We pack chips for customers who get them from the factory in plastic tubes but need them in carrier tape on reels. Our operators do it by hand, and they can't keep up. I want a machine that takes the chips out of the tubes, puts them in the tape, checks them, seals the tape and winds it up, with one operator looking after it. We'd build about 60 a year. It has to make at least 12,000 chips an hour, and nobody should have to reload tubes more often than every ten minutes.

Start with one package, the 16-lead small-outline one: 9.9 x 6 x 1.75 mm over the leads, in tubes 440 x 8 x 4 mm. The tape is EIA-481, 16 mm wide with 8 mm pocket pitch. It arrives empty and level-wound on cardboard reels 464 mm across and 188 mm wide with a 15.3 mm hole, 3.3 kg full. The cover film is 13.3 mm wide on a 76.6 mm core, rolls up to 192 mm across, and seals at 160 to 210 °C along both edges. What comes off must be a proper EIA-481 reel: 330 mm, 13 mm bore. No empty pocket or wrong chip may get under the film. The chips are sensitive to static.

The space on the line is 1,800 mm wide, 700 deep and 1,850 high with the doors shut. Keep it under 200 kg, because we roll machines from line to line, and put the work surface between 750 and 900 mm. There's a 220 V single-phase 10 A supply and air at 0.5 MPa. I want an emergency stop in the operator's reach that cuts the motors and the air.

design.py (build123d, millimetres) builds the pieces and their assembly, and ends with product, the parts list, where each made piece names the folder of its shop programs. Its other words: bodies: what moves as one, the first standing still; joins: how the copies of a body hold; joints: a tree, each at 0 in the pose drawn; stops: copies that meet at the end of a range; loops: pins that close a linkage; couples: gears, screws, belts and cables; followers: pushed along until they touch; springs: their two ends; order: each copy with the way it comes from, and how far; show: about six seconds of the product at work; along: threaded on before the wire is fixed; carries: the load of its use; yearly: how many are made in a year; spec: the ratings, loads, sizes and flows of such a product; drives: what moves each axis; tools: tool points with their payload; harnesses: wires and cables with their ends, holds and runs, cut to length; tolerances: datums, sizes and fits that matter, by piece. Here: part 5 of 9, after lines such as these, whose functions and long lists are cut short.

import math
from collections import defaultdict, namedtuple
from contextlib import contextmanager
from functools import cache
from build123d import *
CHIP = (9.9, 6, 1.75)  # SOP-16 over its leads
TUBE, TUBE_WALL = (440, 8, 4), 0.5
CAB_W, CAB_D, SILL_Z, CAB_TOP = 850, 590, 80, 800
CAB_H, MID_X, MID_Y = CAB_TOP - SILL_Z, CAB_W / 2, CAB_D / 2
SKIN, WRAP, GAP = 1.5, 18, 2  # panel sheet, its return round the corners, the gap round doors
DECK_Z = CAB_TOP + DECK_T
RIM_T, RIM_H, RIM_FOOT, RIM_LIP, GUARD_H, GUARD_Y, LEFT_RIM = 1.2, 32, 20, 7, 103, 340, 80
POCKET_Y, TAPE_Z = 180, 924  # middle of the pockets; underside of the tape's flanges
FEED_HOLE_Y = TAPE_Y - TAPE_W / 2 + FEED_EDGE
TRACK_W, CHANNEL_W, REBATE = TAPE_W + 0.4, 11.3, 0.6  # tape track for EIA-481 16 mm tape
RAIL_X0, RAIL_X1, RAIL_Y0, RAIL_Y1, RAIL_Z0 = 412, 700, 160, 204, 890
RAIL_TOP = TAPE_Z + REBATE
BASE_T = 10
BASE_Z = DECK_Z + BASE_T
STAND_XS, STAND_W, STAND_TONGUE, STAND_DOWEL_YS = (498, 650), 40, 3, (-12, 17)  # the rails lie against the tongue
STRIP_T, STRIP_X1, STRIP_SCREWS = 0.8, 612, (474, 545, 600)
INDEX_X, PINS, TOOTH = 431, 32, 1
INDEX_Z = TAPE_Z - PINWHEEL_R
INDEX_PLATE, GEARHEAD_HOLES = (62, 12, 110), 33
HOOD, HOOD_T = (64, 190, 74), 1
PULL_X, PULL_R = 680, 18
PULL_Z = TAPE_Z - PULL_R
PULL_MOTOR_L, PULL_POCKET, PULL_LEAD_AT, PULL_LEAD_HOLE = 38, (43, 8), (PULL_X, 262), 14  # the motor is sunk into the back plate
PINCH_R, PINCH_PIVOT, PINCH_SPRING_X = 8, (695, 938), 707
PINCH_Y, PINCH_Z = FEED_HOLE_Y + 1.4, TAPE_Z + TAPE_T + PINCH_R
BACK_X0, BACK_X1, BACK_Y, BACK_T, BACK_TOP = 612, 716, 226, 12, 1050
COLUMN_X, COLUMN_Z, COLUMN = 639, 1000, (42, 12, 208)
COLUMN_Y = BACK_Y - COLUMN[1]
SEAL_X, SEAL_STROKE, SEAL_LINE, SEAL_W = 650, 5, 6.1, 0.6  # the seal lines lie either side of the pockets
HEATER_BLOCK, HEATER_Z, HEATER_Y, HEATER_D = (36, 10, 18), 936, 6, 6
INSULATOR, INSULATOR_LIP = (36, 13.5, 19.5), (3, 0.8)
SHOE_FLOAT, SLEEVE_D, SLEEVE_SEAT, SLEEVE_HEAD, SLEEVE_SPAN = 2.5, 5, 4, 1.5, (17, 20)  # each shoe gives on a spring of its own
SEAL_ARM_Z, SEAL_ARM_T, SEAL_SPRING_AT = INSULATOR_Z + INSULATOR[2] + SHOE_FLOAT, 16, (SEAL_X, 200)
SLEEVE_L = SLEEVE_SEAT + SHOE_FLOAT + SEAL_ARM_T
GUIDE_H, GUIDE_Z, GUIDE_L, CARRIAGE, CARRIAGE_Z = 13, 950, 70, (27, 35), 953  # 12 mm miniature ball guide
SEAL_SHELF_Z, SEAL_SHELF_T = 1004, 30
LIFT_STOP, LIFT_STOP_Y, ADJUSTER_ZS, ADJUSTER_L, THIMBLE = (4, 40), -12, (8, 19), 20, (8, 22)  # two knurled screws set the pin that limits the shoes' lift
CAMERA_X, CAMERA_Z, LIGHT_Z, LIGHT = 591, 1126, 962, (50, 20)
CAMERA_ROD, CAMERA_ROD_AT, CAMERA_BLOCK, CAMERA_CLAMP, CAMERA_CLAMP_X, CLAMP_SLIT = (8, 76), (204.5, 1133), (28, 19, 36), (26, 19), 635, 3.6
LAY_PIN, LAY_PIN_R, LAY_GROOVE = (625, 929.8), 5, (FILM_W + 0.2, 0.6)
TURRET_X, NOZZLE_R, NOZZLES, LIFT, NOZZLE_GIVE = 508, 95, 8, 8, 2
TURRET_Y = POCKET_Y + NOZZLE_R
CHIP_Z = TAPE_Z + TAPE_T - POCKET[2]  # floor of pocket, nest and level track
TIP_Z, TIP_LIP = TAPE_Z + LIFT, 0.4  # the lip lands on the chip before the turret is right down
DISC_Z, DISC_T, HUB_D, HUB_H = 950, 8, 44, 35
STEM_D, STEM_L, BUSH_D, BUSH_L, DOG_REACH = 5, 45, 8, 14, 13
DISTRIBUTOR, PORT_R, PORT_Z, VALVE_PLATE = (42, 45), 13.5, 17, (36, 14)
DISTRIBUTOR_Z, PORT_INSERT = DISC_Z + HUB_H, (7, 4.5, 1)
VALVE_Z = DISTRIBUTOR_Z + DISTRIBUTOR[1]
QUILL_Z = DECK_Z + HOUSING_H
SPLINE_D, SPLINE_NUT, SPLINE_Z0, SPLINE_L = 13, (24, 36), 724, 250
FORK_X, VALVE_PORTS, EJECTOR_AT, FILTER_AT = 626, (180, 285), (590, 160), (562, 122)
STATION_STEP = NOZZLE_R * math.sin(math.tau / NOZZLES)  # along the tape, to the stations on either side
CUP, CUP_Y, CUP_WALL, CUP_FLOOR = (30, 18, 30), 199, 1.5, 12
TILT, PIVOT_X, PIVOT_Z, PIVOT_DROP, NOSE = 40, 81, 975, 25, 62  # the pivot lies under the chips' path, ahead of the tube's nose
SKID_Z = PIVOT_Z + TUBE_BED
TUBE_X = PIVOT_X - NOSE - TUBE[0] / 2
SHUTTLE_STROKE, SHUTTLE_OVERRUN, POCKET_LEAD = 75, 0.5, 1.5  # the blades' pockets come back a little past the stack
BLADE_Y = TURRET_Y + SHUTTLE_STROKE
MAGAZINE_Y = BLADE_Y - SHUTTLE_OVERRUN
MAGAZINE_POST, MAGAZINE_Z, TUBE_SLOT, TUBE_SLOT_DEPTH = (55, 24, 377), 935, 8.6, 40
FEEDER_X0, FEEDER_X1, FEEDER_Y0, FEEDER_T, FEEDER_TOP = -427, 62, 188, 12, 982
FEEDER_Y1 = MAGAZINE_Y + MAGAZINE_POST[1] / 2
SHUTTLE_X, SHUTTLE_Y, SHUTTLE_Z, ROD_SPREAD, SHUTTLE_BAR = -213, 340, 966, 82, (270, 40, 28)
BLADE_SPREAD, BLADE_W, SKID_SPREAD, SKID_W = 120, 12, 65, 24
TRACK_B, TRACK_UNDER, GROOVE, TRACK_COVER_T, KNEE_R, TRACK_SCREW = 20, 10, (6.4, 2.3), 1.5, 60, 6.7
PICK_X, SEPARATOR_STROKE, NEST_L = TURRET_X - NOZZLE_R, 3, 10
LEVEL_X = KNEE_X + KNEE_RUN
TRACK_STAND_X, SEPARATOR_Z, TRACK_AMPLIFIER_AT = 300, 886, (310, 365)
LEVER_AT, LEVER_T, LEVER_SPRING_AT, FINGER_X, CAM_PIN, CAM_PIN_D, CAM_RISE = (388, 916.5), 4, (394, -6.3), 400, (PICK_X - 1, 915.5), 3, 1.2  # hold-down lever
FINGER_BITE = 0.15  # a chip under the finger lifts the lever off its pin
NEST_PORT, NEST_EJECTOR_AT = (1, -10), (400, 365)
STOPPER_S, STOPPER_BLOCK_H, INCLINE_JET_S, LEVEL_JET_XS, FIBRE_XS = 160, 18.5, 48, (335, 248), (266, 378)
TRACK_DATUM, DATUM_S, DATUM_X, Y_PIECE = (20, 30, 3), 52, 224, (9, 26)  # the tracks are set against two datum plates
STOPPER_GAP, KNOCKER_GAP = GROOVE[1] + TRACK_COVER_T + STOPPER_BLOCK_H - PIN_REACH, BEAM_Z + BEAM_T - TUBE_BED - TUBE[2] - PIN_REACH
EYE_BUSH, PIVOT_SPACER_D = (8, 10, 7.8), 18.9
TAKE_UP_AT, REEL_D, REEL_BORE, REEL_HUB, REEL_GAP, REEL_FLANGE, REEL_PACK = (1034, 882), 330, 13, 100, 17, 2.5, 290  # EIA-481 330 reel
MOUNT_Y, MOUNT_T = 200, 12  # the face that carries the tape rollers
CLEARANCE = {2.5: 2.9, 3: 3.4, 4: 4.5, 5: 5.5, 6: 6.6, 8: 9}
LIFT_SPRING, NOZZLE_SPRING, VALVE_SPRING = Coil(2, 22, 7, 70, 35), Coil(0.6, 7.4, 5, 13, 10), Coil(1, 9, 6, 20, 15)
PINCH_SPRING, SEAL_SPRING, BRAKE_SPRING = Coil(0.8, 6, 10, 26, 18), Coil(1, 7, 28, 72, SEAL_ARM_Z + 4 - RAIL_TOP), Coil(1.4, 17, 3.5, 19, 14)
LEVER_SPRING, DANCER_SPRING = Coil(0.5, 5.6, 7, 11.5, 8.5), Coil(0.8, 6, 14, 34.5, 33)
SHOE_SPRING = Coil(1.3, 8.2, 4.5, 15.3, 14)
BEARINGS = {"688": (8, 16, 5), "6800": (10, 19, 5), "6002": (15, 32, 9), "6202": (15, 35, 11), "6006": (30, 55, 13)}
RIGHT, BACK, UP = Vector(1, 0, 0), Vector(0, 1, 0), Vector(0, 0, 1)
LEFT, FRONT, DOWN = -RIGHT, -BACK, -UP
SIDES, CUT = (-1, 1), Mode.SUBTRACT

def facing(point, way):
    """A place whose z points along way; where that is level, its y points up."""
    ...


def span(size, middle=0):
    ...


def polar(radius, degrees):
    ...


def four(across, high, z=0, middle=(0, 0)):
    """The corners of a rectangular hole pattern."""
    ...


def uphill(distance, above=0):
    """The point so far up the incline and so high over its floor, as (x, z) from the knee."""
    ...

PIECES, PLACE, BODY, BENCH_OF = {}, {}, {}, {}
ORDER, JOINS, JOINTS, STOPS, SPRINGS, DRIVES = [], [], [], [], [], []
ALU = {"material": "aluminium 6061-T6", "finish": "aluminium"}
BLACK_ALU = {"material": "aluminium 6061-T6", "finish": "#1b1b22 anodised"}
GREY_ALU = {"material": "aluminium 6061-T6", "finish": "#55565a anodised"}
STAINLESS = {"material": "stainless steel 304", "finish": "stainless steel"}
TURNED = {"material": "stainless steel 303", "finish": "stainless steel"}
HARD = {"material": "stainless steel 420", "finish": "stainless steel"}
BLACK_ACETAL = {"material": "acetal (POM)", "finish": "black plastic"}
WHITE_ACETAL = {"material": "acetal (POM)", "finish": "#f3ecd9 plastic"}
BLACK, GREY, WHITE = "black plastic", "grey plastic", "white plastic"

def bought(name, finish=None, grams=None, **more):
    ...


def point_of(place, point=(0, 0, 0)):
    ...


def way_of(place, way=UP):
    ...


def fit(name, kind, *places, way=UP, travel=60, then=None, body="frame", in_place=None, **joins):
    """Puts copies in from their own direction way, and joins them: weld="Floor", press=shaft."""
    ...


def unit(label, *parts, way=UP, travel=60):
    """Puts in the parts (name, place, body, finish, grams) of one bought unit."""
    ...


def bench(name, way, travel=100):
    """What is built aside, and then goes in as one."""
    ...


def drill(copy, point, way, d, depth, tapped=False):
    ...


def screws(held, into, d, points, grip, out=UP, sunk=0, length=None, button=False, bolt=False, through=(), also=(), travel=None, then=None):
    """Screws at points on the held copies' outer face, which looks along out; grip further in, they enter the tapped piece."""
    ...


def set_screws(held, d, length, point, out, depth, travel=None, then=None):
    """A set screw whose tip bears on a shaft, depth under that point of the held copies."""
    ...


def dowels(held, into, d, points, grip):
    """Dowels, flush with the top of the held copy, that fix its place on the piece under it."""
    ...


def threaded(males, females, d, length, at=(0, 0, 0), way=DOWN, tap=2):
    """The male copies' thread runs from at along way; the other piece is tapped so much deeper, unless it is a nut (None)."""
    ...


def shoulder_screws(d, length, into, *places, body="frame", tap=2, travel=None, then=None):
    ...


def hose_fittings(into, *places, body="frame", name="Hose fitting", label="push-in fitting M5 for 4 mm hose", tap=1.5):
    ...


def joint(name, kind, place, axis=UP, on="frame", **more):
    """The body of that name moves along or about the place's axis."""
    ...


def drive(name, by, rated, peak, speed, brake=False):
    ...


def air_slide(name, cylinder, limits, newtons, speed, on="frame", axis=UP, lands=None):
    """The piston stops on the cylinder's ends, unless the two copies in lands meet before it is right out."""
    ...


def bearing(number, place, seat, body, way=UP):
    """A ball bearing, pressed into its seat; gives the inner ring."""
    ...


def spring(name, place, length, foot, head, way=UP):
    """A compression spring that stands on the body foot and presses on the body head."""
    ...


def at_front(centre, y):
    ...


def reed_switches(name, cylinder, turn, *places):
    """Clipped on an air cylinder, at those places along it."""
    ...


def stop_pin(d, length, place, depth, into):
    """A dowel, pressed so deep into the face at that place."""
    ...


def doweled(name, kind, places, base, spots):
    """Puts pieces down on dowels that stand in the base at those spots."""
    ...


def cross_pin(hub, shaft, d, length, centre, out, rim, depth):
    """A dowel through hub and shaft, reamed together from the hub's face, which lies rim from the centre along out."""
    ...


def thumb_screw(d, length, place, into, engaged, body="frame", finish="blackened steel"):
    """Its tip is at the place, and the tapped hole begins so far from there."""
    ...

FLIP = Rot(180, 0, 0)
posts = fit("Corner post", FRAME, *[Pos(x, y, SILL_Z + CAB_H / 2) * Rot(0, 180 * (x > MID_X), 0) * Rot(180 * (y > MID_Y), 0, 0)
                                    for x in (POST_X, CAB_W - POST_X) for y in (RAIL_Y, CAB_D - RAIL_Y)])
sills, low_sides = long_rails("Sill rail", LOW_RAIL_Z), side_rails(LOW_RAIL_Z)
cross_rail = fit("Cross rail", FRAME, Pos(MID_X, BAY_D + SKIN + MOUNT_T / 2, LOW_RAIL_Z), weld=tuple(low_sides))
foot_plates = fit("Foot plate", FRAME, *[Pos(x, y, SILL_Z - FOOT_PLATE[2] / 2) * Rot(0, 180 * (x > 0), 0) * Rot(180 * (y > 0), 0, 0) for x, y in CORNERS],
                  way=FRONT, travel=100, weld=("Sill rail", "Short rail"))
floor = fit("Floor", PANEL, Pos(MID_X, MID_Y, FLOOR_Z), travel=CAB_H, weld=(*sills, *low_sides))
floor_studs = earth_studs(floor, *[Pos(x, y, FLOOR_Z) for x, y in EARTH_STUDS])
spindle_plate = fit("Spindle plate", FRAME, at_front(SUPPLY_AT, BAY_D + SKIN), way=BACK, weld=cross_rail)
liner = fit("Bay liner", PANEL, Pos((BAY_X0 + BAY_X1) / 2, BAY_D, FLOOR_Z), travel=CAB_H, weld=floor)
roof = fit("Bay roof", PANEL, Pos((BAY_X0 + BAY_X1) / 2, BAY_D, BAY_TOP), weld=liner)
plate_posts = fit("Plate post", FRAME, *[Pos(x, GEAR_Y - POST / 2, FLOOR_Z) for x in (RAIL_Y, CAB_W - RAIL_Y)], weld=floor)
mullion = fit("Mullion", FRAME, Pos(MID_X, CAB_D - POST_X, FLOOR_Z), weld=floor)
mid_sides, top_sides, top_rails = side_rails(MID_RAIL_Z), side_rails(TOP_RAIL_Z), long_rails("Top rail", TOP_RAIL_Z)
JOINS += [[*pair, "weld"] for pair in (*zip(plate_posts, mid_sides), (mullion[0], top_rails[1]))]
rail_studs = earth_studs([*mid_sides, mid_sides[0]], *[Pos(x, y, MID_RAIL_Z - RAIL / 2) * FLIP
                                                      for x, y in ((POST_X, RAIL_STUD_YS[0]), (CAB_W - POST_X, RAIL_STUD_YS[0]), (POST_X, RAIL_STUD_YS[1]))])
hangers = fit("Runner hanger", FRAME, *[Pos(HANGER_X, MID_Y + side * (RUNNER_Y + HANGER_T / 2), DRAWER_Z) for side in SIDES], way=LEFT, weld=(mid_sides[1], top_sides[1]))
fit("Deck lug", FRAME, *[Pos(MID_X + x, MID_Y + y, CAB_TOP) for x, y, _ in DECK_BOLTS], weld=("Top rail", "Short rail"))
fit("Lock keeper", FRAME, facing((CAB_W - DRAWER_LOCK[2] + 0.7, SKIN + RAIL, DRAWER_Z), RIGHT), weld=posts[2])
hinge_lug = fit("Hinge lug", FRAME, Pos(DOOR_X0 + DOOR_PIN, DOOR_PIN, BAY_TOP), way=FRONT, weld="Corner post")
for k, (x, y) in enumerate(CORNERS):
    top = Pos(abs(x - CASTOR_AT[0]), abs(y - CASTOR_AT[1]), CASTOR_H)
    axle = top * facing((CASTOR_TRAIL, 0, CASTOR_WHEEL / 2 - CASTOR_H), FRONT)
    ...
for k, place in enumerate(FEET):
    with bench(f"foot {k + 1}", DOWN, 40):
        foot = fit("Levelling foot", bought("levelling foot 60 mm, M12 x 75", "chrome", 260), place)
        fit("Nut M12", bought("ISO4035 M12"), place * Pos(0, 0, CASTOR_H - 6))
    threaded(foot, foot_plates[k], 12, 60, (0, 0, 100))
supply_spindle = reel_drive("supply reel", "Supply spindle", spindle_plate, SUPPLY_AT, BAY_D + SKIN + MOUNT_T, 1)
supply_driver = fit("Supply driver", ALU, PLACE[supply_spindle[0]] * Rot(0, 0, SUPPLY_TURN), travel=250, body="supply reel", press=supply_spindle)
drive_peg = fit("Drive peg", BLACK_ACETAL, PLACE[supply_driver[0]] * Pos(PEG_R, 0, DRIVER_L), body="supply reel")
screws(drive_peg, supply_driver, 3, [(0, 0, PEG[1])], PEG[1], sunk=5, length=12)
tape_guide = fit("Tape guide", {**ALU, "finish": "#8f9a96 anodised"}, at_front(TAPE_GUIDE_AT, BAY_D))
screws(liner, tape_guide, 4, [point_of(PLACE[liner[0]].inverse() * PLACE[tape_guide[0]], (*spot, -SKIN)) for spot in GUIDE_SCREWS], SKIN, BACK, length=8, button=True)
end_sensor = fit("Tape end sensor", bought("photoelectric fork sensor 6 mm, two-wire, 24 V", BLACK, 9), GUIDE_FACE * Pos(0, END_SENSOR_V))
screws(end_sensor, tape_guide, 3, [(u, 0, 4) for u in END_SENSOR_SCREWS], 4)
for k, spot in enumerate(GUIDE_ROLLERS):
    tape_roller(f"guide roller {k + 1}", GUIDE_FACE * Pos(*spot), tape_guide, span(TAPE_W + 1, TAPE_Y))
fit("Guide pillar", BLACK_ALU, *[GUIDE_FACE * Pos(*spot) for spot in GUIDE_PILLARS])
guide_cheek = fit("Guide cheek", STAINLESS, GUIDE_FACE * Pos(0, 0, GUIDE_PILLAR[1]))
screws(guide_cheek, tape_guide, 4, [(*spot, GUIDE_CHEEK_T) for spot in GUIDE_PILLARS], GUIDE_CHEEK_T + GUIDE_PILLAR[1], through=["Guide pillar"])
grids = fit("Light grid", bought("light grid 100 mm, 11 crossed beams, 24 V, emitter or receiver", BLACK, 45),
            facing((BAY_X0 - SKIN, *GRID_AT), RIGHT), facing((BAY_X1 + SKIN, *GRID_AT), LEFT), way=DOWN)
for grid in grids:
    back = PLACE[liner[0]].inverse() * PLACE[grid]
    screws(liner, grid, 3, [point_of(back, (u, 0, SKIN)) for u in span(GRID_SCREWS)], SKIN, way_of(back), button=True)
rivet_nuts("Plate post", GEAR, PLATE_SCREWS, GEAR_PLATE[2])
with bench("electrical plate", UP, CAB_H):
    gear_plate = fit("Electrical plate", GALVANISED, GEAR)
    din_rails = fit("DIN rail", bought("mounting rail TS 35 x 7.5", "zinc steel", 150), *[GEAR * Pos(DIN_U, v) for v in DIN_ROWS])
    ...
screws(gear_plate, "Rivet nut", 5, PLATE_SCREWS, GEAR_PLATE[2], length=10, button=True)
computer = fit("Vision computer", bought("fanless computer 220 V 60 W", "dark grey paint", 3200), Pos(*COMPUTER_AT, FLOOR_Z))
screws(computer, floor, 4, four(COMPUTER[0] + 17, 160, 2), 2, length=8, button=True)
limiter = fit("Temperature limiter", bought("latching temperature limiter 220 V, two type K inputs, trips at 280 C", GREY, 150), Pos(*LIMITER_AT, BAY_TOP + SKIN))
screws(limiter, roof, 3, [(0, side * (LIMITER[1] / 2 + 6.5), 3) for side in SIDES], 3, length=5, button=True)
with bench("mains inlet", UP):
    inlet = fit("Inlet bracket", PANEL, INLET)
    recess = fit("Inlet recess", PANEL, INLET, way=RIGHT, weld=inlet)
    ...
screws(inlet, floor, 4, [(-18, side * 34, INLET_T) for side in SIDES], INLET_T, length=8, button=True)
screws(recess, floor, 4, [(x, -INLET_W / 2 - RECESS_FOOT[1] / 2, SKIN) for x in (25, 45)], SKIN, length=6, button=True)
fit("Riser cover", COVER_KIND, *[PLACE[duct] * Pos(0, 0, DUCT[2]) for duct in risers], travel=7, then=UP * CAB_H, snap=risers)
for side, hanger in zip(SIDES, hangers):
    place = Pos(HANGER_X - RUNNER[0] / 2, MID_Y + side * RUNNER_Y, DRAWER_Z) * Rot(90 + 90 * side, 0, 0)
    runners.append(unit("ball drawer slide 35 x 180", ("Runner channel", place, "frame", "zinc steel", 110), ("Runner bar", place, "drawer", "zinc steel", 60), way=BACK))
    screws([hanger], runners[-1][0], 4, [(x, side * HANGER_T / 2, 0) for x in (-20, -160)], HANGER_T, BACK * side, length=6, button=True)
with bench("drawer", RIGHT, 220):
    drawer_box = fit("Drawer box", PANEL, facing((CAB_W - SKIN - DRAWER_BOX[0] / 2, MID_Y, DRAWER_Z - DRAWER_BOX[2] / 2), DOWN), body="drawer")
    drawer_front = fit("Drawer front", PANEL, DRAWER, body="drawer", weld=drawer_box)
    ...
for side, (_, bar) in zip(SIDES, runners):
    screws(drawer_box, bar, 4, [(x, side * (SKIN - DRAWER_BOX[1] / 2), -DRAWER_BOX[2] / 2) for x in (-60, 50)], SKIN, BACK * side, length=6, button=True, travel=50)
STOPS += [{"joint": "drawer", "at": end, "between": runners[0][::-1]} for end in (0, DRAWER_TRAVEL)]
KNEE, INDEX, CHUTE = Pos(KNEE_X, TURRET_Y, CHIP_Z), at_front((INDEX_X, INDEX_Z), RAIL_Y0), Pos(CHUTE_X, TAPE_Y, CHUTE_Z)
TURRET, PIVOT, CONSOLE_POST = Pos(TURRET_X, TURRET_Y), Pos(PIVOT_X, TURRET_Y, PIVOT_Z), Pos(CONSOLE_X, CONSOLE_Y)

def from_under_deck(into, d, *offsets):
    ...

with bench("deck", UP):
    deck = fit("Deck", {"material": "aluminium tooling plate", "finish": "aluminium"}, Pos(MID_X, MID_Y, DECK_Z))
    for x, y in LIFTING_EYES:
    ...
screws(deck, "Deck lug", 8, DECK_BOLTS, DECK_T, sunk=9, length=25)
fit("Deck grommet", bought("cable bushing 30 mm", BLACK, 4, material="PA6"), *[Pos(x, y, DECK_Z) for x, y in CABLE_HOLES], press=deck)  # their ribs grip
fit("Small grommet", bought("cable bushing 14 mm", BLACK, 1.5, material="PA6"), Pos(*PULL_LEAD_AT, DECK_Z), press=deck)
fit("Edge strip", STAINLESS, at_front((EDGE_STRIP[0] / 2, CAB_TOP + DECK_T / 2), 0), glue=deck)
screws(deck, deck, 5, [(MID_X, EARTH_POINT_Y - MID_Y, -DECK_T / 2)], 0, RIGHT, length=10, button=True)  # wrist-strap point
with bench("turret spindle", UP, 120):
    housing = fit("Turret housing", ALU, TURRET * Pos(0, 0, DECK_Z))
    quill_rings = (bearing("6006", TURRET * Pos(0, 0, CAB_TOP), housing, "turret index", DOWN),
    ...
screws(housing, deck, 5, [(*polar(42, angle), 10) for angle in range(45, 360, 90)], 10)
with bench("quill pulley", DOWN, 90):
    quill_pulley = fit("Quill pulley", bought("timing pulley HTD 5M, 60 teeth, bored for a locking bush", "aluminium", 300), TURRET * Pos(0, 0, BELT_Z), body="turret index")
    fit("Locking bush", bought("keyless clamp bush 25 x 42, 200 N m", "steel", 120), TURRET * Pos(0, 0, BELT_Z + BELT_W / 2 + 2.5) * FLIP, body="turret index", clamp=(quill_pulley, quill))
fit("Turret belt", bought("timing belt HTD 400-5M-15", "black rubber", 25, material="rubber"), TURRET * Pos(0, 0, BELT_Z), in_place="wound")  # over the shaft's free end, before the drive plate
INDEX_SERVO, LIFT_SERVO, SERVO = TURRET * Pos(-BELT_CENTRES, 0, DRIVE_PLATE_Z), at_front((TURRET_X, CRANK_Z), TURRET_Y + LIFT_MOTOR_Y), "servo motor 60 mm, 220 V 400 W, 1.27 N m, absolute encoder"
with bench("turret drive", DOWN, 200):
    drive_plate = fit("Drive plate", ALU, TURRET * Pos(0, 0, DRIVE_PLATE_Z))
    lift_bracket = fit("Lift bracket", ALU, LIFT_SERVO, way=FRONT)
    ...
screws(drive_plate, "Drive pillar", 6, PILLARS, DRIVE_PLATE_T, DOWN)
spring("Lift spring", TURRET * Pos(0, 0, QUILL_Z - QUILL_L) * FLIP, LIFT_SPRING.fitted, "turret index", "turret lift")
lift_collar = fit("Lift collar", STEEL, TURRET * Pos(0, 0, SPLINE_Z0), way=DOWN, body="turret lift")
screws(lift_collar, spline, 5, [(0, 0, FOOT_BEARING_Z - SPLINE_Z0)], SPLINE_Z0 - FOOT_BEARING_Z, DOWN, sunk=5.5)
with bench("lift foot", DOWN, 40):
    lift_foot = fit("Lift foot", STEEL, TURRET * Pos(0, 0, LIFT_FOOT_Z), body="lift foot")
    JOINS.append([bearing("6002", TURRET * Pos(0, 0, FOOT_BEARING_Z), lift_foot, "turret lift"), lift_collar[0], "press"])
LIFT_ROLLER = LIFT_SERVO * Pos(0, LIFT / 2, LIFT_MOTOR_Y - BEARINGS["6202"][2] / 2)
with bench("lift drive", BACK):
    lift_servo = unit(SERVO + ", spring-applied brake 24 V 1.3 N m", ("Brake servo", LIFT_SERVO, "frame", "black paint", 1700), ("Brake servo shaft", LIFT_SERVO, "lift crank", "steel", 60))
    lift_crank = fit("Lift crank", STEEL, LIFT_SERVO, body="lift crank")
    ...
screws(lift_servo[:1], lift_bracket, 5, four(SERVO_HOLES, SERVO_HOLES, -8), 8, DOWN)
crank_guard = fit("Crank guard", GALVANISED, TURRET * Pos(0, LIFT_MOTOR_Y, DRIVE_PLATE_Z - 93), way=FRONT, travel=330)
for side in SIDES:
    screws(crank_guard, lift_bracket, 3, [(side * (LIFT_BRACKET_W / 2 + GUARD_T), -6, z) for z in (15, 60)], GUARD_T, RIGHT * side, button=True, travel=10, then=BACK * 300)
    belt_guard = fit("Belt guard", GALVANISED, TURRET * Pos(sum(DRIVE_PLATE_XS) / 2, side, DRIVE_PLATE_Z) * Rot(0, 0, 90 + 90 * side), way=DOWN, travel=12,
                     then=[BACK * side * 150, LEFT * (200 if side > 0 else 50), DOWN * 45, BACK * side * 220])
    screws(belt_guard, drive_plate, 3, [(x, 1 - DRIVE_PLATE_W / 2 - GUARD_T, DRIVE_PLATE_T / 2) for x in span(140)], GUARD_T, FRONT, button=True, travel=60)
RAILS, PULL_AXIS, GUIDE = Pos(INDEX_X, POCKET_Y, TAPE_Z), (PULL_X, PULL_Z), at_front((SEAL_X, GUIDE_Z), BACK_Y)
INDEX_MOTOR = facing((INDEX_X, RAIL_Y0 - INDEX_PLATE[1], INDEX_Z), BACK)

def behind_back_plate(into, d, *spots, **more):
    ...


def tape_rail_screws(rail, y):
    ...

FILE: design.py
with bench("tape track", UP):
    base = fit("Track base", BLACK_ALU, Pos(TURRET_X, POCKET_Y, DECK_Z))
    back_plate = doweled("Back plate", BLACK_ALU, [Pos(SEAL_X, BACK_Y, BASE_Z)], base, [(x, BACK_Y + BACK_T / 2, BASE_Z) for x in (BACK_X0 + 24, BACK_X1 - 24)])
    screws(base, back_plate, 5, [(x - TURRET_X, BACK_Y + BACK_T / 2 - POCKET_Y, 0) for x in (BACK_X0 + 10, (BACK_X0 + BACK_X1) / 2, BACK_X1 - 10)], BASE_T, DOWN, sunk=5.5)
    take_up_arm = fit("Take-up arm", GREY_ALU, at_front(TAKE_UP_AT, MOUNT_Y), way=BACK)
    screws(base, take_up_arm, 5, [(x, MOUNT_Y + MOUNT_T / 2 - POCKET_Y, 0) for x in (236, 284)], BASE_T, DOWN, sunk=5.5)
    seal_rail, carriage = unit("miniature ball guide 12 x 70", ("Seal rail", GUIDE, "frame", "steel", 45), ("Seal carriage", GUIDE * Pos(0, CARRIAGE_Z - GUIDE_Z), "sealer", "steel", 35))
    screws([seal_rail], back_plate, 3, [(0, side * 25, 8) for side in SIDES], 8, sunk=4)
    PULL_MOTOR = at_front(PULL_AXIS, BACK_Y + BACK_T - PULL_POCKET[1])
    pull_motor = unit("stepper motor NEMA 17, 24 V 0.4 N m", ("Pull motor", PULL_MOTOR, "frame", "black paint", 280), ("Pull motor shaft", PULL_MOTOR, "tape pull", "steel", 5), way=DOWN)
    screws(back_plate, pull_motor[0], 3, [(x, 0, z) for x, z, _ in four(31, 31, middle=(PULL_X - SEAL_X, PULL_Z - BASE_Z))], BACK_T - PULL_POCKET[1], FRONT, length=8, button=True)
    doweled("Rail stand", BLACK_ALU, [Pos(x, POCKET_Y, BASE_Z) for x in STAND_XS], base, [(x, POCKET_Y + y, BASE_Z) for x in STAND_XS for y in STAND_DOWEL_YS])
    screws(base, "Rail stand", 5, [(x - TURRET_X + side * 11, 2, 0) for x in STAND_XS for side in SIDES], BASE_T, DOWN, sunk=5.5)
    pull_coupling = fit("Pull coupling", bought("beam coupling 5 x 8 with clamp hubs", "aluminium", 12), facing((PULL_X, RAIL_Y1, PULL_Z), BACK), way=DOWN, body="tape pull")
    with bench("rear rail", UP):
        rear_rail = fit("Rear tape rail", STAINLESS, RAILS)
        bearing("688", at_front(PULL_AXIS, RAIL_Y1), rear_rail, "tape pull", DOWN)
        fit("Dowel 4x50", bought("ISO2338 4x50"), Pos(*SEAL_SPRING_AT, RAIL_TOP - 8), press=rear_rail)
    tape_rail_screws(rear_rail, 18)
    pinwheel = fit("Pinwheel", TURNED, facing((INDEX_X, FEED_HOLE_Y, INDEX_Z), BACK), way=DOWN, body="tape index")
    pull_wheel = fit("Pull wheel", TURNED, facing((PULL_X, FEED_HOLE_Y, PULL_Z), BACK), way=DOWN, body="tape pull")
    front_rail = fit("Front tape rail", STAINLESS, RAILS, way=FRONT)
    tape_rail_screws(front_rail, -15)
    with bench("pull shaft", FRONT, 80):
        pull_shaft = fit("Pull shaft", TURNED, facing((PULL_X, RAIL_Y0 - 20, PULL_Z), BACK), body="tape pull")
        JOINS.append([pull_shaft[0], bearing("688", at_front(PULL_AXIS, RAIL_Y0 + BEARINGS["688"][2]), front_rail, "tape pull"), "press"])
    set_screws(pull_wheel, 4, 5, (0, 9, 7), BACK, 5.5)
    JOINS += [[pull_coupling[0], shaft, "clamp"] for shaft in (pull_shaft[0], pull_motor[1])]
    screws(fit("Pull cheek", BLACK_ALU, at_front(PULL_AXIS, RAIL_Y0)), front_rail, 4, [(-25, side * 8, 5) for side in SIDES], 5)
    set_screws(fit("Hand knob", ALU, at_front(PULL_AXIS, RAIL_Y0), body="tape pull"), 4, 5, (0, 9, 11), BACK, 5.5)
    exit_guide = fit("Exit guide", STAINLESS, Pos(RAIL_X1, POCKET_Y, TAPE_Z))
    for rail, y in ((front_rail, -14), (rear_rail, 17)):
        screws(exit_guide, rail, 3, [(14, y, -8)], 14, RIGHT, sunk=4)
    pinch_post = fit("Pinch post", TURNED, at_front(PINCH_PIVOT, BACK_Y))
    behind_back_plate(pinch_post, 5, PINCH_PIVOT)
    for name, rail, y in (("Front tape strip", front_rail, -14), ("Rear tape strip", rear_rail, 17)):
        screws(fit(name, STAINLESS, RAILS * Pos(0, 0, REBATE)), rail, 3, [(x - INDEX_X, y, STRIP_T) for x in STRIP_SCREWS], STRIP_T, length=5, button=True)
    cup, = fit("Reject cup", BLACK_ACETAL, Pos(TURRET_X + STATION_STEP, CUP_Y, RAIL_Z0), way=BACK)
    thumb_screw(4, 25, PLACE[cup] * facing((0, CUP[1] - 25, CUP_FLOOR / 2), BACK), rear_rail, 25 - CUP[1])
dowels(base, deck, 6, [(34, -90, BASE_T), (260, -90, BASE_T)], BASE_T)

screws(base, deck, 6, [(12, -90, BASE_T), (160, -90, BASE_T), (282, -90, BASE_T), (228, -52, BASE_T), (282, -28, BASE_T), (70, -10, BASE_T)], BASE_T, sunk=6)
HOOD_AT = Pos(INDEX_X, RAIL_Y0, DECK_Z + INDEX_PLATE[2] + HOOD_T)
with bench("index drive", FRONT, 40):
    index_plate = fit("Index plate", BLACK_ALU, INDEX)
    index_motor = unit("stepper 57 mm 24 V 1.2 N m with absolute encoder and planetary gearbox 5:1", ("Index motor", INDEX_MOTOR, "frame", "black paint", 1900),
                       ("Index shaft", INDEX_MOTOR, "tape index", "steel", 55), way=DOWN)
    screws(index_plate, index_motor[0], 4, four(GEARHEAD_HOLES, GEARHEAD_HOLES), INDEX_PLATE[1], DOWN, sunk=4.5)
    hood_bar = fit("Hood bar", ALU, HOOD_AT * Pos(0, -INDEX_PLATE[1], -HOOD[2]), way=FRONT)
    screws(index_plate, hood_bar, 4, [(side * 15, PLACE[hood_bar[0]].position.Z + 5 - INDEX_Z, 0) for side in SIDES], INDEX_PLATE[1], DOWN, sunk=4.5)
from_under_deck(index_plate, 6, *[(side * 20, -INDEX_PLATE[1] / 2) for side in SIDES])
set_screws(pinwheel, 4, 5, (0, 12, 6.5), BACK, 6.5, travel=30)
hood = fit("Motor hood", STAINLESS, HOOD_AT, travel=90)
for side in SIDES:
    screws(hood, hood_bar, 3, [(side * HOOD[0] / 2, y, 5 - HOOD[2]) for y in (-54, -20)], HOOD_T, RIGHT * side, button=True)
    cheek = fit("Chute cheek", STAINLESS, CHUTE * Pos(0, side * (TRACK_W + SKIN) / 2), way=BACK * side, travel=7)
    screws(cheek, chute, 3, [(x, side * SKIN / 2, z) for x, z in (polar(70, 165), polar(70, 115), (36, 65))], SKIN, BACK * side, button=True)
PINCH_WHEEL = at_front((PULL_X, PINCH_Z), PINCH_Y)
spring("Pinch spring", Pos(PINCH_SPRING_X, MOUNT_Y - 5, TAPE_Z - 3), PINCH_SPRING.fitted, "frame", "pinch arm")
with bench("pinch arm", UP, 30):
    pinch_arm = fit("Pinch arm", ALU, Pos(PINCH_PIVOT[0], MOUNT_Y, PINCH_PIVOT[1]), body="pinch arm")
    fit("Pinch wheel", bought("urethane-tyred roller 4 x 16 x 3.6", "black rubber", 3), PINCH_WHEEL * Pos(0, 0, 0.2), body="pinch wheel")
    shoulder_screws(4, 4, pinch_arm, PINCH_WHEEL, body="pinch arm")
shoulder_screws(6, 10, pinch_post, at_front(PINCH_PIVOT, MOUNT_Y))
joint("tape index", "hinge", INDEX_MOTOR)
joint("tape pull", "hinge", PLACE[pull_shaft[0]])
joint("pinch arm", "hinge", PLACE[pinch_arm[0]], BACK, range=[0, 12])
joint("pinch wheel", "hinge", PINCH_WHEEL, on="pinch arm")
drive("tape index", index_motor, 5, 6, 720)
drive("tape pull", pull_motor, 0.3, 0.4, 900)
ejector = fit("Vacuum ejector", bought("twin vacuum ejector 20 l/min with valves and vacuum switch 24 V", WHITE, 60), Pos(*EJECTOR_AT, BASE_Z), way=FRONT)
screws(ejector, base, 3, [(side * 30, -4, 4) for side in SIDES], 4)
vacuum_filter = fit("Vacuum filter", bought("in-line vacuum filter for 4 mm hose", WHITE, 20), Pos(*FILTER_AT, BASE_Z))
screws(vacuum_filter, base, 3, [(0, side * 15, 3) for side in SIDES], 3)

# ---- Chip track and separator
SLOPE, LEVEL, COVER_TOP = KNEE * Rot(0, TILT, 0), Pos(LEVEL_X, TURRET_Y, CHIP_Z), GROOVE[1] + TRACK_COVER_T
for name, body in (("Pivot spacer", "frame"), ("Pivot sleeve", "tube tilt")):
    fit(name, TURNED, PIVOT * facing((0, BEARINGS["6800"][2] - TRACK_B / 2, 0), BACK), body=body)
OVER_PIVOT = PIVOT_DROP - TRACK_UNDER
set_screws(incline_stand, 4, 5, PIVOT.position - KNEE.position + way_of(SLOPE) * OVER_PIVOT, way_of(SLOPE), OVER_PIVOT - PIVOT_SPACER_D / 2)
for side in SIDES:
    bearing("6800", PIVOT * facing((0, side * (TRACK_B / 2 - BEARINGS["6800"][2]), 0), BACK * side), incline_stand, "tube tilt")
SEPARATOR, SMALL_FITTING = Pos(PICK_X, TURRET_Y, SEPARATOR_Z), bought("push-in fitting M3 for 4 mm hose", "chrome", 2)
with bench("separator", UP):
    separator = unit("air slide table, twin 6 bore cylinder with flow controls, stroke set to 3", ("Separator slide", SEPARATOR, "frame", "aluminium", 60), ("Separator table", SEPARATOR, "separator", "steel", 30))
    nest = fit("Nest", HARD, Pos(PICK_X, TURRET_Y, CHIP_Z), body="separator")
    screws(nest, separator[1], 3, [(15.5, side * 5, SEPARATOR_Z + 28 - CHIP_Z) for side in SIDES], 6)
    cam_pin = stop_pin(CAM_PIN_D, 8, at_front(CAM_PIN, TURRET_Y - TRACK_B / 2), 8 - LEVER_T, nest)
    nest_fitting = fit("Nozzle fitting", SMALL_FITTING, PLACE[nest[0]] * facing((NEST_PORT[0], TRACK_B / 2, NEST_PORT[1]), BACK), body="separator")
    threaded(nest_fitting, nest, 3, 3.5, tap=1)
screws(separator[:1], track_stand, 3, [(side * 31, 0, 14) for side in SIDES], 14, sunk=4)
air_slide("separator", separator, [-SEPARATOR_STROKE, 0], 28, 200, axis=RIGHT)
incline = fit("Incline track", STAINLESS, SLOPE, way=way_of(SLOPE.inverse()))
incline_cover = fit("Incline cover", STAINLESS, KNEE)
screws(incline_cover, incline_stand, 3, [(x, side * TRACK_SCREW, z) for x, z in (uphill(78, COVER_TOP), uphill(134, COVER_TOP)) for side in SIDES],
       COVER_TOP + TRACK_UNDER, way_of(SLOPE), button=True, through=incline)
level = fit("Level track", STAINLESS, LEVEL)
level_cover = fit("Level cover", STAINLESS, LEVEL * Pos(0, 0, GROOVE[1]))
for stand, xs in ((incline_stand, [LEVEL_X + 20]), (track_stand, [TRACK_STAND_X + 8, TRACK_STAND_X + 58])):
    screws(level_cover, stand, 3, [(x - LEVEL_X, side * TRACK_SCREW, TRACK_COVER_T) for x in xs for side in SIDES], COVER_TOP + TRACK_UNDER, button=True, through=level)
STOPPER, PIN_CYLINDER = SLOPE * Pos(-STOPPER_S, 0, COVER_TOP + STOPPER_BLOCK_H) * FLIP, "compact air cylinder 10 x 10 with soft tip and flow controls"
stopper_block = fit("Stopper block", BLACK_ALU, SLOPE * Pos(-STOPPER_S, 0, COVER_TOP))
stopper = unit(PIN_CYLINDER, ("Pin cylinder", STOPPER, "frame", "aluminium", 30), ("Pin piston", STOPPER, "chip stopper", "steel", 5), way=DOWN)
PIN_CYLINDER_HOLES = four(2 * TRACK_SCREW, 2 * TRACK_SCREW, -34)[1:3]
screws(stopper[:1], incline, 3, PIN_CYLINDER_HOLES, 34 + STOPPER_BLOCK_H + TRACK_COVER_T, DOWN, sunk=19, through=stopper_block + incline_cover)
air_slide("chip stopper", stopper, [0, STOPPER_GAP], 39, 200, lands=stopper[1:] + incline)
JETS = [SLOPE * Pos(-INCLINE_JET_S, 0, COVER_TOP), *[Pos(x, TURRET_Y, CHIP_Z + COVER_TOP) for x in LEVEL_JET_XS]]
jets = fit("Jet block", ALU, *JETS)
screws(jets, incline + 2 * level, 3, [(4, side * TRACK_SCREW, 16) for side in SIDES], 16 + TRACK_COVER_T, through=[incline_cover + 2 * level_cover])
jet_fittings = hose_fittings(jets, *[place * facing((-11, 0, 11), (-1, 0, 1)) for place in JETS], name="Jet throttle", label="needle throttle M5 with push-in fitting for 4 mm hose")
datums = fit("Track datum", STAINLESS, *[place * facing((u, -TRACK_B / 2, 0), FRONT) for place, u in ((SLOPE, -DATUM_S), (LEVEL, DATUM_X - LEVEL_X))], travel=15)
screws(datums, incline_stand, 3, [(u, 8 - TRACK_DATUM[1], TRACK_DATUM[2]) for u in span(10)], TRACK_DATUM[2])
BRIDGES = [Pos(x, TURRET_Y, CHIP_Z + COVER_TOP) for x in FIBRE_XS]
bridges = fit("Sensor bridge", BLACK_ALU, *BRIDGES)
screws(bridges, level, 3, [(0, side * TRACK_SCREW, 8) for side in SIDES], 8 + TRACK_COVER_T, through=level_cover)
fibre_heads = fit("Fibre head", bought("reflective fibre head M4", "stainless steel", 1.5), *[place * Pos(0, 0, 8) for place in BRIDGES])
threaded(fibre_heads, bridges, 4, 7, tap=1)
AMPLIFIER, AMPLIFIER_HOLES = bought("two-channel sensor amplifier 24 V", "light grey plastic", 40), [(side * 26.5, 0, 3) for side in SIDES]
track_amplifier = fit("Sensor amplifier", AMPLIFIER, Pos(*TRACK_AMPLIFIER_AT, DECK_Z))
screws(track_amplifier, deck, 3, AMPLIFIER_HOLES, 3)
LEVER, FINGER = Pos(LEVER_AT[0], TURRET_Y - TRACK_B / 2, LEVER_AT[1]), Pos(FINGER_X, TURRET_Y, CHIP_Z)
LEVER_POST, POST_L = Pos(0, TURRET_Y) * Pos(*LEVER_SPRING_AT, CHIP_Z + GROOVE[1]), round(TRACK_COVER_T + 4 + LEVER_SPRING.fitted)
with bench("hold-down", UP):
    lever = fit("Hold-down lever", HARD, LEVER, body="hold-down")
    finger = fit("Finger screw", bought("set screw M3 x 10 with conductive rubber tip", "stainless steel", 0.4), FINGER * Pos(0, 0, CHIP[2] - FINGER_BITE), body="hold-down")
    threaded(finger, lever, 3, 10, (0, 0, 12), tap=0)
    fit("Nut M3", bought("ISO4032 M3"), FINGER * Pos(0, 0, COVER_TOP + 4), body="hold-down")
shoulder_screws(4, LEVER_T, level, LEVER * facing((0, 0, 0), FRONT))
spring("Lever spring", LEVER_POST * Pos(0, 0, POST_L) * FLIP, LEVER_SPRING.fitted, "frame", "hold-down", DOWN)
shoulder_screws(4, POST_L, level, LEVER_POST)
joint("hold-down", "hinge", LEVER, FRONT, range=[0, 4])
nest_ejector = fit("Nest ejector", bought("in-line vacuum ejector 7 l/min for 4 mm hose", WHITE, 8), Pos(*NEST_EJECTOR_AT, DECK_Z))
screws(nest_ejector, deck, 3, [(0, side * 14, 3) for side in SIDES], 3)

# ---- Turret head
STATIONS = [TURRET * Rot(0, 0, k * 360 / NOZZLES) for k in range(NOZZLES)]
NOZZLE_BODIES = [f"nozzle {k + 1}" for k in range(NOZZLES)]


def at_nozzles(z, radius=NOZZLE_R):
    return [station * Pos(radius, 0, z) for station in STATIONS]


with bench("turret head", UP):
    disc = fit("Turret disc", ALU, TURRET * Pos(0, 0, DISC_Z), body="turret lift")
    bushes = fit("Nozzle bush", {"material": "phosphor bronze", "finish": "bronze"}, *at_nozzles(DISC_Z), body="turret lift", press=disc)
    fit("Dowel 3x24", bought("ISO2338 3x24"), *at_nozzles(DISC_Z, NOZZLE_R - DOG_REACH), body="turret lift", press=disc)
    for place, name in zip(at_nozzles(DISC_Z), NOZZLE_BODIES):
        spring("Nozzle spring", place * FLIP, NOZZLE_SPRING.fitted, "turret lift", name)
    stems = fit("Nozzle stem", TURNED, *at_nozzles(TIP_Z), way=DOWN, body=NOZZLE_BODIES)
    fit("Nozzle tip", bought("conductive vacuum tip 3.2 mm", "black rubber", 0.1, material="silicone"), *at_nozzles(TIP_Z), way=DOWN, body=NOZZLE_BODIES, press=stems)
    dogs = fit("Nozzle dog", ALU, *at_nozzles(DISC_Z + BUSH_L), body=NOZZLE_BODIES)
    set_screws(dogs, 3, 4, (0, 6.5, 3), BACK, 4)
    stem_fittings = fit("Nozzle fitting", SMALL_FITTING, *at_nozzles(TIP_Z + STEM_L), body=NOZZLE_BODIES)
    threaded(stem_fittings, stems, 3, 3.5, tap=1)
set_screws(disc, 5, 8, (HUB_D / 2, 0, 16), RIGHT, (HUB_D - SPLINE_D) / 2 + 0.5)
screws(disc, spline, 6, [(0, 0, HUB_H)], DISTRIBUTOR_Z - SPLINE_Z0 - SPLINE_L, sunk=7.5, length=10)
cross_pin(disc[0], spline, 4, 40, (0, 0, DISC_T + 3.5), polar(1, 90 + 180 / NOZZLES), HUB_D / 2, HUB_D)
distributor = fit("Vacuum distributor", WHITE_ACETAL, TURRET * Pos(0, 0, DISTRIBUTOR_Z), body="turret lift")
screws(distributor, disc, 3, [(*polar(8.5, angle), DISTRIBUTOR[1]) for angle in (22.5, 202.5)], DISTRIBUTOR[1], sunk=10)
DRUM_PORTS = [station * facing((DISTRIBUTOR[0] / 2, 0, PORT_Z + DISTRIBUTOR_Z), RIGHT) for station in STATIONS]
inserts = fit("Port insert", bought("barbed press-in insert M5 with flange", "brass", material="brass C360"), *DRUM_PORTS, travel=8, body="turret lift", press=distributor)
drum_fittings = hose_fittings(inserts, *[place * Pos(0, 0, PORT_INSERT[2]) for place in DRUM_PORTS], body="turret lift", tap=2)
VALVE, TORQUE_Z = TURRET * Pos(0, 0, VALVE_Z), VALVE_Z + VALVE_PLATE[1] / 2 + 1
valve_plate = fit("Valve plate", {"material": "PEEK ESD", "finish": BLACK}, VALVE, body="vacuum valve")
threaded(fit("Torque rod", TURNED, TURRET * facing((VALVE_PLATE[0] / 2, 0, TORQUE_Z), RIGHT), body="vacuum valve"), valve_plate, 4, 8, tap=1.2)
fit("Valve washer", bought("thrust washer 6 x 10 x 1", "bronze", 0.5), VALVE * Pos(0, 0, VALVE_PLATE[1]), body="vacuum valve")
spring("Valve spring", VALVE * Pos(0, 0, VALVE_PLATE[1] + 1), VALVE_SPRING.fitted, "vacuum valve", "turret lift")
shoulder_screws(6, 30, distributor, VALVE, body="turret lift")
vacuum_fittings = hose_fittings(valve_plate, *[VALVE * Pos(*polar(PORT_R, angle), VALVE_PLATE[1]) for angle in VALVE_PORTS], body="vacuum valve")
joint("turret index", "hinge", TURRET * Pos(0, 0, QUILL_Z))
joint("turret motor", "hinge", INDEX_SERVO)
joint("turret lift", "slide", TURRET * Pos(0, 0, QUILL_Z), on="turret index", range=[-LIFT, 0])
joint("vacuum valve", "hinge", VALVE, on="turret lift")
joint("lift foot", "hinge", PLACE[lift_foot[0]], on="turret lift")
joint("lift crank", "hinge", LIFT_SERVO)
joint("lift roller", "hinge", LIFT_ROLLER, on="lift crank")
for name, place, stem, dog, bush in zip(NOZZLE_BODIES, at_nozzles(DISC_Z), stems, dogs, bushes):
    joint(name, "slide", place, on="turret lift", range=[0, NOZZLE_GIVE])
    STOPS += [{"joint": name, "at": 0, "between": [dog, bush]}, {"joint": name, "at": NOZZLE_GIVE, "between": [stem, bush]}]
drive("turret index", index_servo, 3.8, 11.4, 1200)
drive("lift crank", lift_servo, 1.27, 3.8, 9000, brake=True)

# ---- Sealer, column and camera
SEAL, CAMERA = Pos(SEAL_X, POCKET_Y), Pos(CAMERA_X, POCKET_Y)
behind_back_plate(fit("Lay pin", TURNED, at_front(LAY_PIN, BACK_Y)), 5, LAY_PIN)
spring("Seal spring", Pos(*SEAL_SPRING_AT, RAIL_TOP), SEAL_SPRING.fitted, "frame", "sealer")
HEATERS = [SEAL * Rot(0, 0, angle) * Pos(0, -HEATER_Y, HEATER_Z) for angle in (180, 0)]
seal_arm = fit("Seal arm", TURNED, SEAL * Pos(0, 0, SEAL_ARM_Z), body="sealer")
screws(seal_arm, carriage, 3, [(x, BACK_Y - GUIDE_H - POCKET_Y - 7, z) for x, z, _ in four(20, 15, middle=(0, CARRIAGE_Z - SEAL_ARM_Z))], 7, FRONT, sunk=3, length=8)
seal_clip = fit("Cable clip", bought("stainless P-clip 8 with silicone lining", "stainless steel", 3), SEAL * facing((INSULATOR[0] / 2, 16, SEAL_ARM_Z + SEAL_ARM_T / 2), RIGHT), body="sealer")
screws(seal_clip, seal_arm, 3, [(0, 0, 1.5)], 1.5, button=True)
shoes, probes = [], []
for name, place, side in zip(("rear shoe", "front shoe"), HEATERS, SIDES):
    face, top = -HEATER_BLOCK[1] / 2 - 3, place * Pos(0, 0, HEATER_BLOCK[2] + INSULATOR[2])
    with bench(name, FRONT):
        heater = fit("Heater block", {"material": "brass C360", "finish": "brass"}, place, body=name)
        fit("Cartridge heater", bought("cartridge heater 6 x 35, 220 V 100 W, with built-in thermocouple", "stainless steel", 6), place * facing((0.5 - HEATER_BLOCK[0] / 2, 0, 5), RIGHT), body=name)
        set_screws(heater, 3, 4, (5, 0, HEATER_BLOCK[2]), UP, 10)
        shoes += fit("Seal shoe", HARD, place, way=FRONT, body=name)
        screws(shoes[-1:], heater, 3, [(-side * 9.5, face, 13)], 3, FRONT, button=True)
        probes += fit("Thermocouple", bought("ring thermocouple type K, for M3", "stainless steel", 0.5), place * facing((side * 9.5, face, 13), FRONT) * Rot(0, 0, 90 - side * 45), body=name)
        screws(probes[-1:], heater, 3, [(0, 0, 0.8)], 3.8, length=8, button=True, through=shoes[-1:])
        insulator = fit("Seal insulator", {"material": "PEEK", "finish": "#b99a72 plastic"}, place * Pos(0, 0, HEATER_BLOCK[2]), body=name)
        screws(insulator, heater, 3, [(x, 0, INSULATOR[2]) for x in span(28)], INSULATOR[2], sunk=8.5)
        spring("Shoe spring", top * Pos(0, 0, SHOE_FLOAT - SHOE_SPRING.fitted), SHOE_SPRING.fitted, name, "sealer")
    sleeves = fit("Shoe sleeve", {"material": "phosphor bronze", "finish": "bronze"}, *[top * Pos(x, HEATER_Y - SLEEVE_SPAN[1] / 2, -SLEEVE_SEAT) for x in span(SLEEVE_SPAN[0])], body=name)
    screws(sleeves, insulator, 3, [(0, 0, SLEEVE_L + SLEEVE_HEAD)], SLEEVE_L + SLEEVE_HEAD, bolt=True)  # a spanner under the shelf frees the head
    joint(name, "slide", place, on="sealer", range=[0, SHOE_FLOAT])
    STOPS += [{"joint": name, "at": 0, "between": [sleeves[0], seal_arm[0]]}, {"joint": name, "at": SHOE_FLOAT, "between": insulator + seal_arm}]
column = fit("Column", ALU, Pos(COLUMN_X, COLUMN_Y, COLUMN_Z))
fork = fit("Torque fork", BLACK_ACETAL, Pos(FORK_X, TURRET_Y, TORQUE_Z), way=RIGHT, travel=20)
screws(column, fork, 4, [(FORK_X - COLUMN_X, 0, TORQUE_Z - COLUMN_Z + z) for z in (-14, 4)], COLUMN[1] + BACK_T, FRONT, sunk=4.5, through=back_plate)
shelf = fit("Seal shelf", ALU, SEAL * Pos(0, 0, SEAL_SHELF_Z), way=FRONT)
behind_back_plate(shelf, 4, (SEAL_X - 10, SEAL_SHELF_Z + 8), (SEAL_X + 4, SEAL_SHELF_Z + 22), grip=BACK_T + COLUMN[1], through=column)
fit("Dowel 4x40", {}, SEAL * Pos(0, LIFT_STOP_Y, SEAL_ARM_Z + SEAL_ARM_T))
ADJUSTERS = [SEAL * facing((LIFT_STOP[0] / 2, LIFT_STOP_Y, SEAL_SHELF_Z + z), RIGHT) for z in ADJUSTER_ZS]
threaded(fit("Seal adjuster", bought("knurled adjusting screw M4 x 20", "chrome", 9), *ADJUSTERS, travel=25), shelf, 4, 8, (0, 0, 8), tap=8)
for place in ADJUSTERS:
    drill(shelf[0], point_of(place, (0, 0, 16)), LEFT, CLEARANCE[4], 8)
SEAL_CYLINDER = SEAL * Pos(0, 0, SEAL_SHELF_Z + SEAL_SHELF_T) * FLIP
seal_cylinder = unit("compact air cylinder 20 x 10 with flow controls", ("Seal cylinder", SEAL_CYLINDER, "frame", "aluminium", 95), ("Seal piston", SEAL_CYLINDER, "sealer", "steel", 30), way=DOWN)
threaded(seal_cylinder[1:], seal_arm, 6, 9, (0, 0, SEAL_SHELF_Z + SEAL_SHELF_T - SEAL_ARM_Z - SEAL_ARM_T), UP)
screws(seal_cylinder[:1], shelf, 4, four(25.5, 25.5, -40)[1:3], 40, DOWN, sunk=6)
seal_reed = fit("Seal reed switch", bought("screw-on reed switch 24 V", BLACK, 2), SEAL_CYLINDER * Plane((0, 18, -8), x_dir=RIGHT, z_dir=BACK).location, travel=10)
screws(seal_reed, seal_cylinder[:1], 3, [(0, 0, 1.5)], 1.5, length=5, button=True)
air_slide("sealer", seal_cylinder, [0, SEAL_STROKE], 150, 200, lands=[shoes[0], "Cover film-1"])
with bench("ring light", FRONT):
    light_bracket = fit("Light bracket", ALU, CAMERA * Pos(0, 0, LIGHT_Z + LIGHT[1]))
    ring_light = fit("Ring light", bought("LED ring light 50 mm, 24 V 3 W", "dark grey paint", 55), CAMERA * Pos(0, 0, LIGHT_Z), way=DOWN)
    screws(light_bracket, ring_light, 3, [(side * 19.5, 0, 8) for side in SIDES], 8, sunk=3.5)
behind_back_plate(light_bracket, 3, *[(BACK_X0 + x, LIGHT_Z + LIGHT[1] + 4) for x in (4.5, 13.5)])
camera_clamp = fit("Camera clamp", ALU, Pos(CAMERA_CLAMP_X, *CAMERA_ROD_AT), way=FRONT)
screws(camera_clamp, column, 4, [(x, -CAMERA_CLAMP[1] / 2, -15) for x in span(13)], CAMERA_CLAMP[1], FRONT, sunk=6)
with bench("camera", LEFT, 45):
    camera_bracket = fit("Camera bracket", BLACK_ALU, CAMERA * Pos(0, 14.5, CAMERA_ROD_AT[1]))
    camera = unit("USB vision camera 1.3 megapixel 5 V with 35 mm lens", ("Camera", CAMERA * Pos(0, 0, CAMERA_Z), "frame", "black paint", 70),
                  ("Lens", CAMERA * Pos(0, 0, CAMERA_Z), "frame", "black paint", 85), way=FRONT)
    screws(camera_bracket, camera[0], 3, [(side * 9, CAMERA_BLOCK[1], 19) for side in SIDES], CAMERA_BLOCK[1], BACK, sunk=7, length=16)
    camera_rod = fit("Camera rod", TURNED, facing((CAMERA_X - CAMERA_BLOCK[0] / 2, *CAMERA_ROD_AT), RIGHT))
    set_screws(camera_bracket, 4, 5, (0, CAMERA_BLOCK[1], 0), BACK, POCKET_Y + 14.5 + CAMERA_BLOCK[1] - CAMERA_ROD_AT[0] - CAMERA_ROD[0] / 2)
JOINS.append([camera_clamp[0], camera_rod[0], "clamp"])
CLAMP_SCREW, FRONT_JAW = PLACE[camera_clamp[0]] * facing((0, -CAMERA_CLAMP[1] / 2, 8.5), FRONT), (CAMERA_CLAMP[1] + CLAMP_SLIT) / 2
drill(camera_clamp[0], CLAMP_SCREW.position, BACK, CLEARANCE[4], FRONT_JAW)
thumb_screw(4, 18, CLAMP_SCREW * Pos(0, 0, -18), camera_clamp, 18 - FRONT_JAW, finish="brass")

# ---- Rim and guards
for name, length, count, *places in (("Front rim", CAB_W, 5, Pos(MID_X, 0)), ("Rear guard", CAB_W, 5, Pos(MID_X, CAB_D) * Rot(0, 0, 180)),
                                     ("Right rim", GUARD_Y, 3, Pos(CAB_W, GUARD_Y / 2) * Rot(0, 0, 90)), ("Left rim", LEFT_RIM, 2, Pos(0, LEFT_RIM / 2) * Rot(0, 0, -90)),
                                     ("Side guard", CAB_D - GUARD_Y, 2, *[Pos(MID_X + side * MID_X, (CAB_D + GUARD_Y) / 2) * Rot(0, 0, side * 90) for side in SIDES])):
    channels = fit(name, STAINLESS, *[Pos(0, 0, DECK_Z) * place for place in places], way=FRONT)
    screws(channels, deck, 4, [((length - 60) * (k / (count - 1) - 0.5), 13, RIM_T) for k in range(count)], RIM_T, button=True)

# ---- Tube magazine and shuttle
front_plate = fit("Feeder front plate", ALU, Pos(SHUTTLE_X, FEEDER_Y0, FEEDER_TOP), way=FRONT)
LEG_HOLES = [(x, FEEDER_T, z) for x, z, _ in four(20, 20, middle=(-20, 137))]
screws(legs[:1], front_plate, 5, LEG_HOLES, FEEDER_T, BACK)
RODS = [facing((SHUTTLE_X + side * ROD_SPREAD, FEEDER_Y0 + FEEDER_T, SHUTTLE_Z), BACK) for side in SIDES]
fit("Guide rod", {"material": "hardened shaft steel", "finish": "steel"}, *RODS)
screws(front_plate, "Guide rod", 5, [(side * ROD_SPREAD, 0, SHUTTLE_Z - FEEDER_TOP) for side in SIDES], FEEDER_T, FRONT, sunk=5.5)
with bench("shuttle", BACK):
    shuttle_bar = fit("Shuttle bar", ALU, Pos(SHUTTLE_X, SHUTTLE_Y, SHUTTLE_Z), body="tube shuttle")
    fit("Ball bush", bought("linear ball bush 10 x 19 x 29", "steel", 30), *[place * Pos(0, 0, SHUTTLE_Y - FEEDER_Y0 - FEEDER_T - 14.5) for place in RODS], body="tube shuttle", glue=shuttle_bar)
    blades = fit("Shuttle blade", ALU, *[Pos(SHUTTLE_X + side * BLADE_SPREAD, BLADE_Y, SKID_Z) for side in SIDES], body="tube shuttle")
    screws(blades, shuttle_bar, 4, [(0, y, TUBE[2] - 0.3) for y in (-24, -12)], SKID_Z + TUBE[2] - 0.3 - SHUTTLE_Z - SHUTTLE_BAR[2] / 2, sunk=10)
rear_plate = fit("Feeder rear plate", ALU, Pos(SHUTTLE_X, FEEDER_Y1, FEEDER_TOP), way=LEFT, travel=500)
screws(legs[1:], rear_plate, 5, LEG_HOLES, FEEDER_T, BACK)
screws(rear_plate, "Guide rod", 5, [(side * ROD_SPREAD, FEEDER_T, SHUTTLE_Z - FEEDER_TOP) for side in SIDES], FEEDER_T, BACK, sunk=5.5)
SHUTTLE_CYLINDER = at_front((SHUTTLE_X, SHUTTLE_Z), FEEDER_Y1 + FEEDER_T)
shuttle = unit("round air cylinder 16 x 75 with flow controls", ("Shuttle cylinder", SHUTTLE_CYLINDER, "frame", "stainless steel", 90), ("Shuttle piston", SHUTTLE_CYLINDER, "tube shuttle", "steel", 30), way=DOWN)
threaded(shuttle[:1], rear_plate, 16, FEEDER_T, way=UP, tap=0)
threaded(shuttle[1:], shuttle_bar, 6, 12, (0, 0, FEEDER_Y1 + FEEDER_T - SHUTTLE_Y - SHUTTLE_BAR[1] / 2), UP)
shuttle_reeds = reed_switches("Shuttle reed switch", shuttle, -90, -26, -SHUTTLE_STROKE - 12)
air_slide("tube shuttle", shuttle, [0, SHUTTLE_STROKE], 100, 200)
POST_XS = [TUBE_X + side * (TUBE[0] / 2 + 1 + MAGAZINE_POST[0] / 2 - TUBE_SLOT_DEPTH) for side in SIDES]
fit("Magazine post", ALU, *[Pos(x, MAGAZINE_Y, MAGAZINE_Z) * Rot(0, 0, turn) for x, turn in zip(POST_XS, (0, 180))])
screws(rear_plate, "Magazine post", 5, [(u, FEEDER_T, z) for x in POST_XS for u, z, _ in four(18, 30, middle=(x - SHUTTLE_X, -24))], FEEDER_T, BACK, sunk=5.5)
skids = fit("Tube skid", BLACK_ACETAL, *[Pos(TUBE_X + side * SKID_SPREAD, FEEDER_Y0, FEEDER_TOP) for side in SIDES])
screws(skids, rear_plate, 3, [(side * 7, FEEDER_Y1 + FEEDER_T / 2 - FEEDER_Y0, SKID_Z - FEEDER_TOP) for side in SIDES], SKID_Z - FEEDER_TOP, sunk=7)
tail_plate = fit("Tail plate", ALU, Pos(FEEDER_X0, FEEDER_Y0, FEEDER_TOP), way=LEFT)
screws(tail_plate, front_plate, 4, [(-6, FEEDER_T / 2, z) for z in (-8, -20)], 6, LEFT)
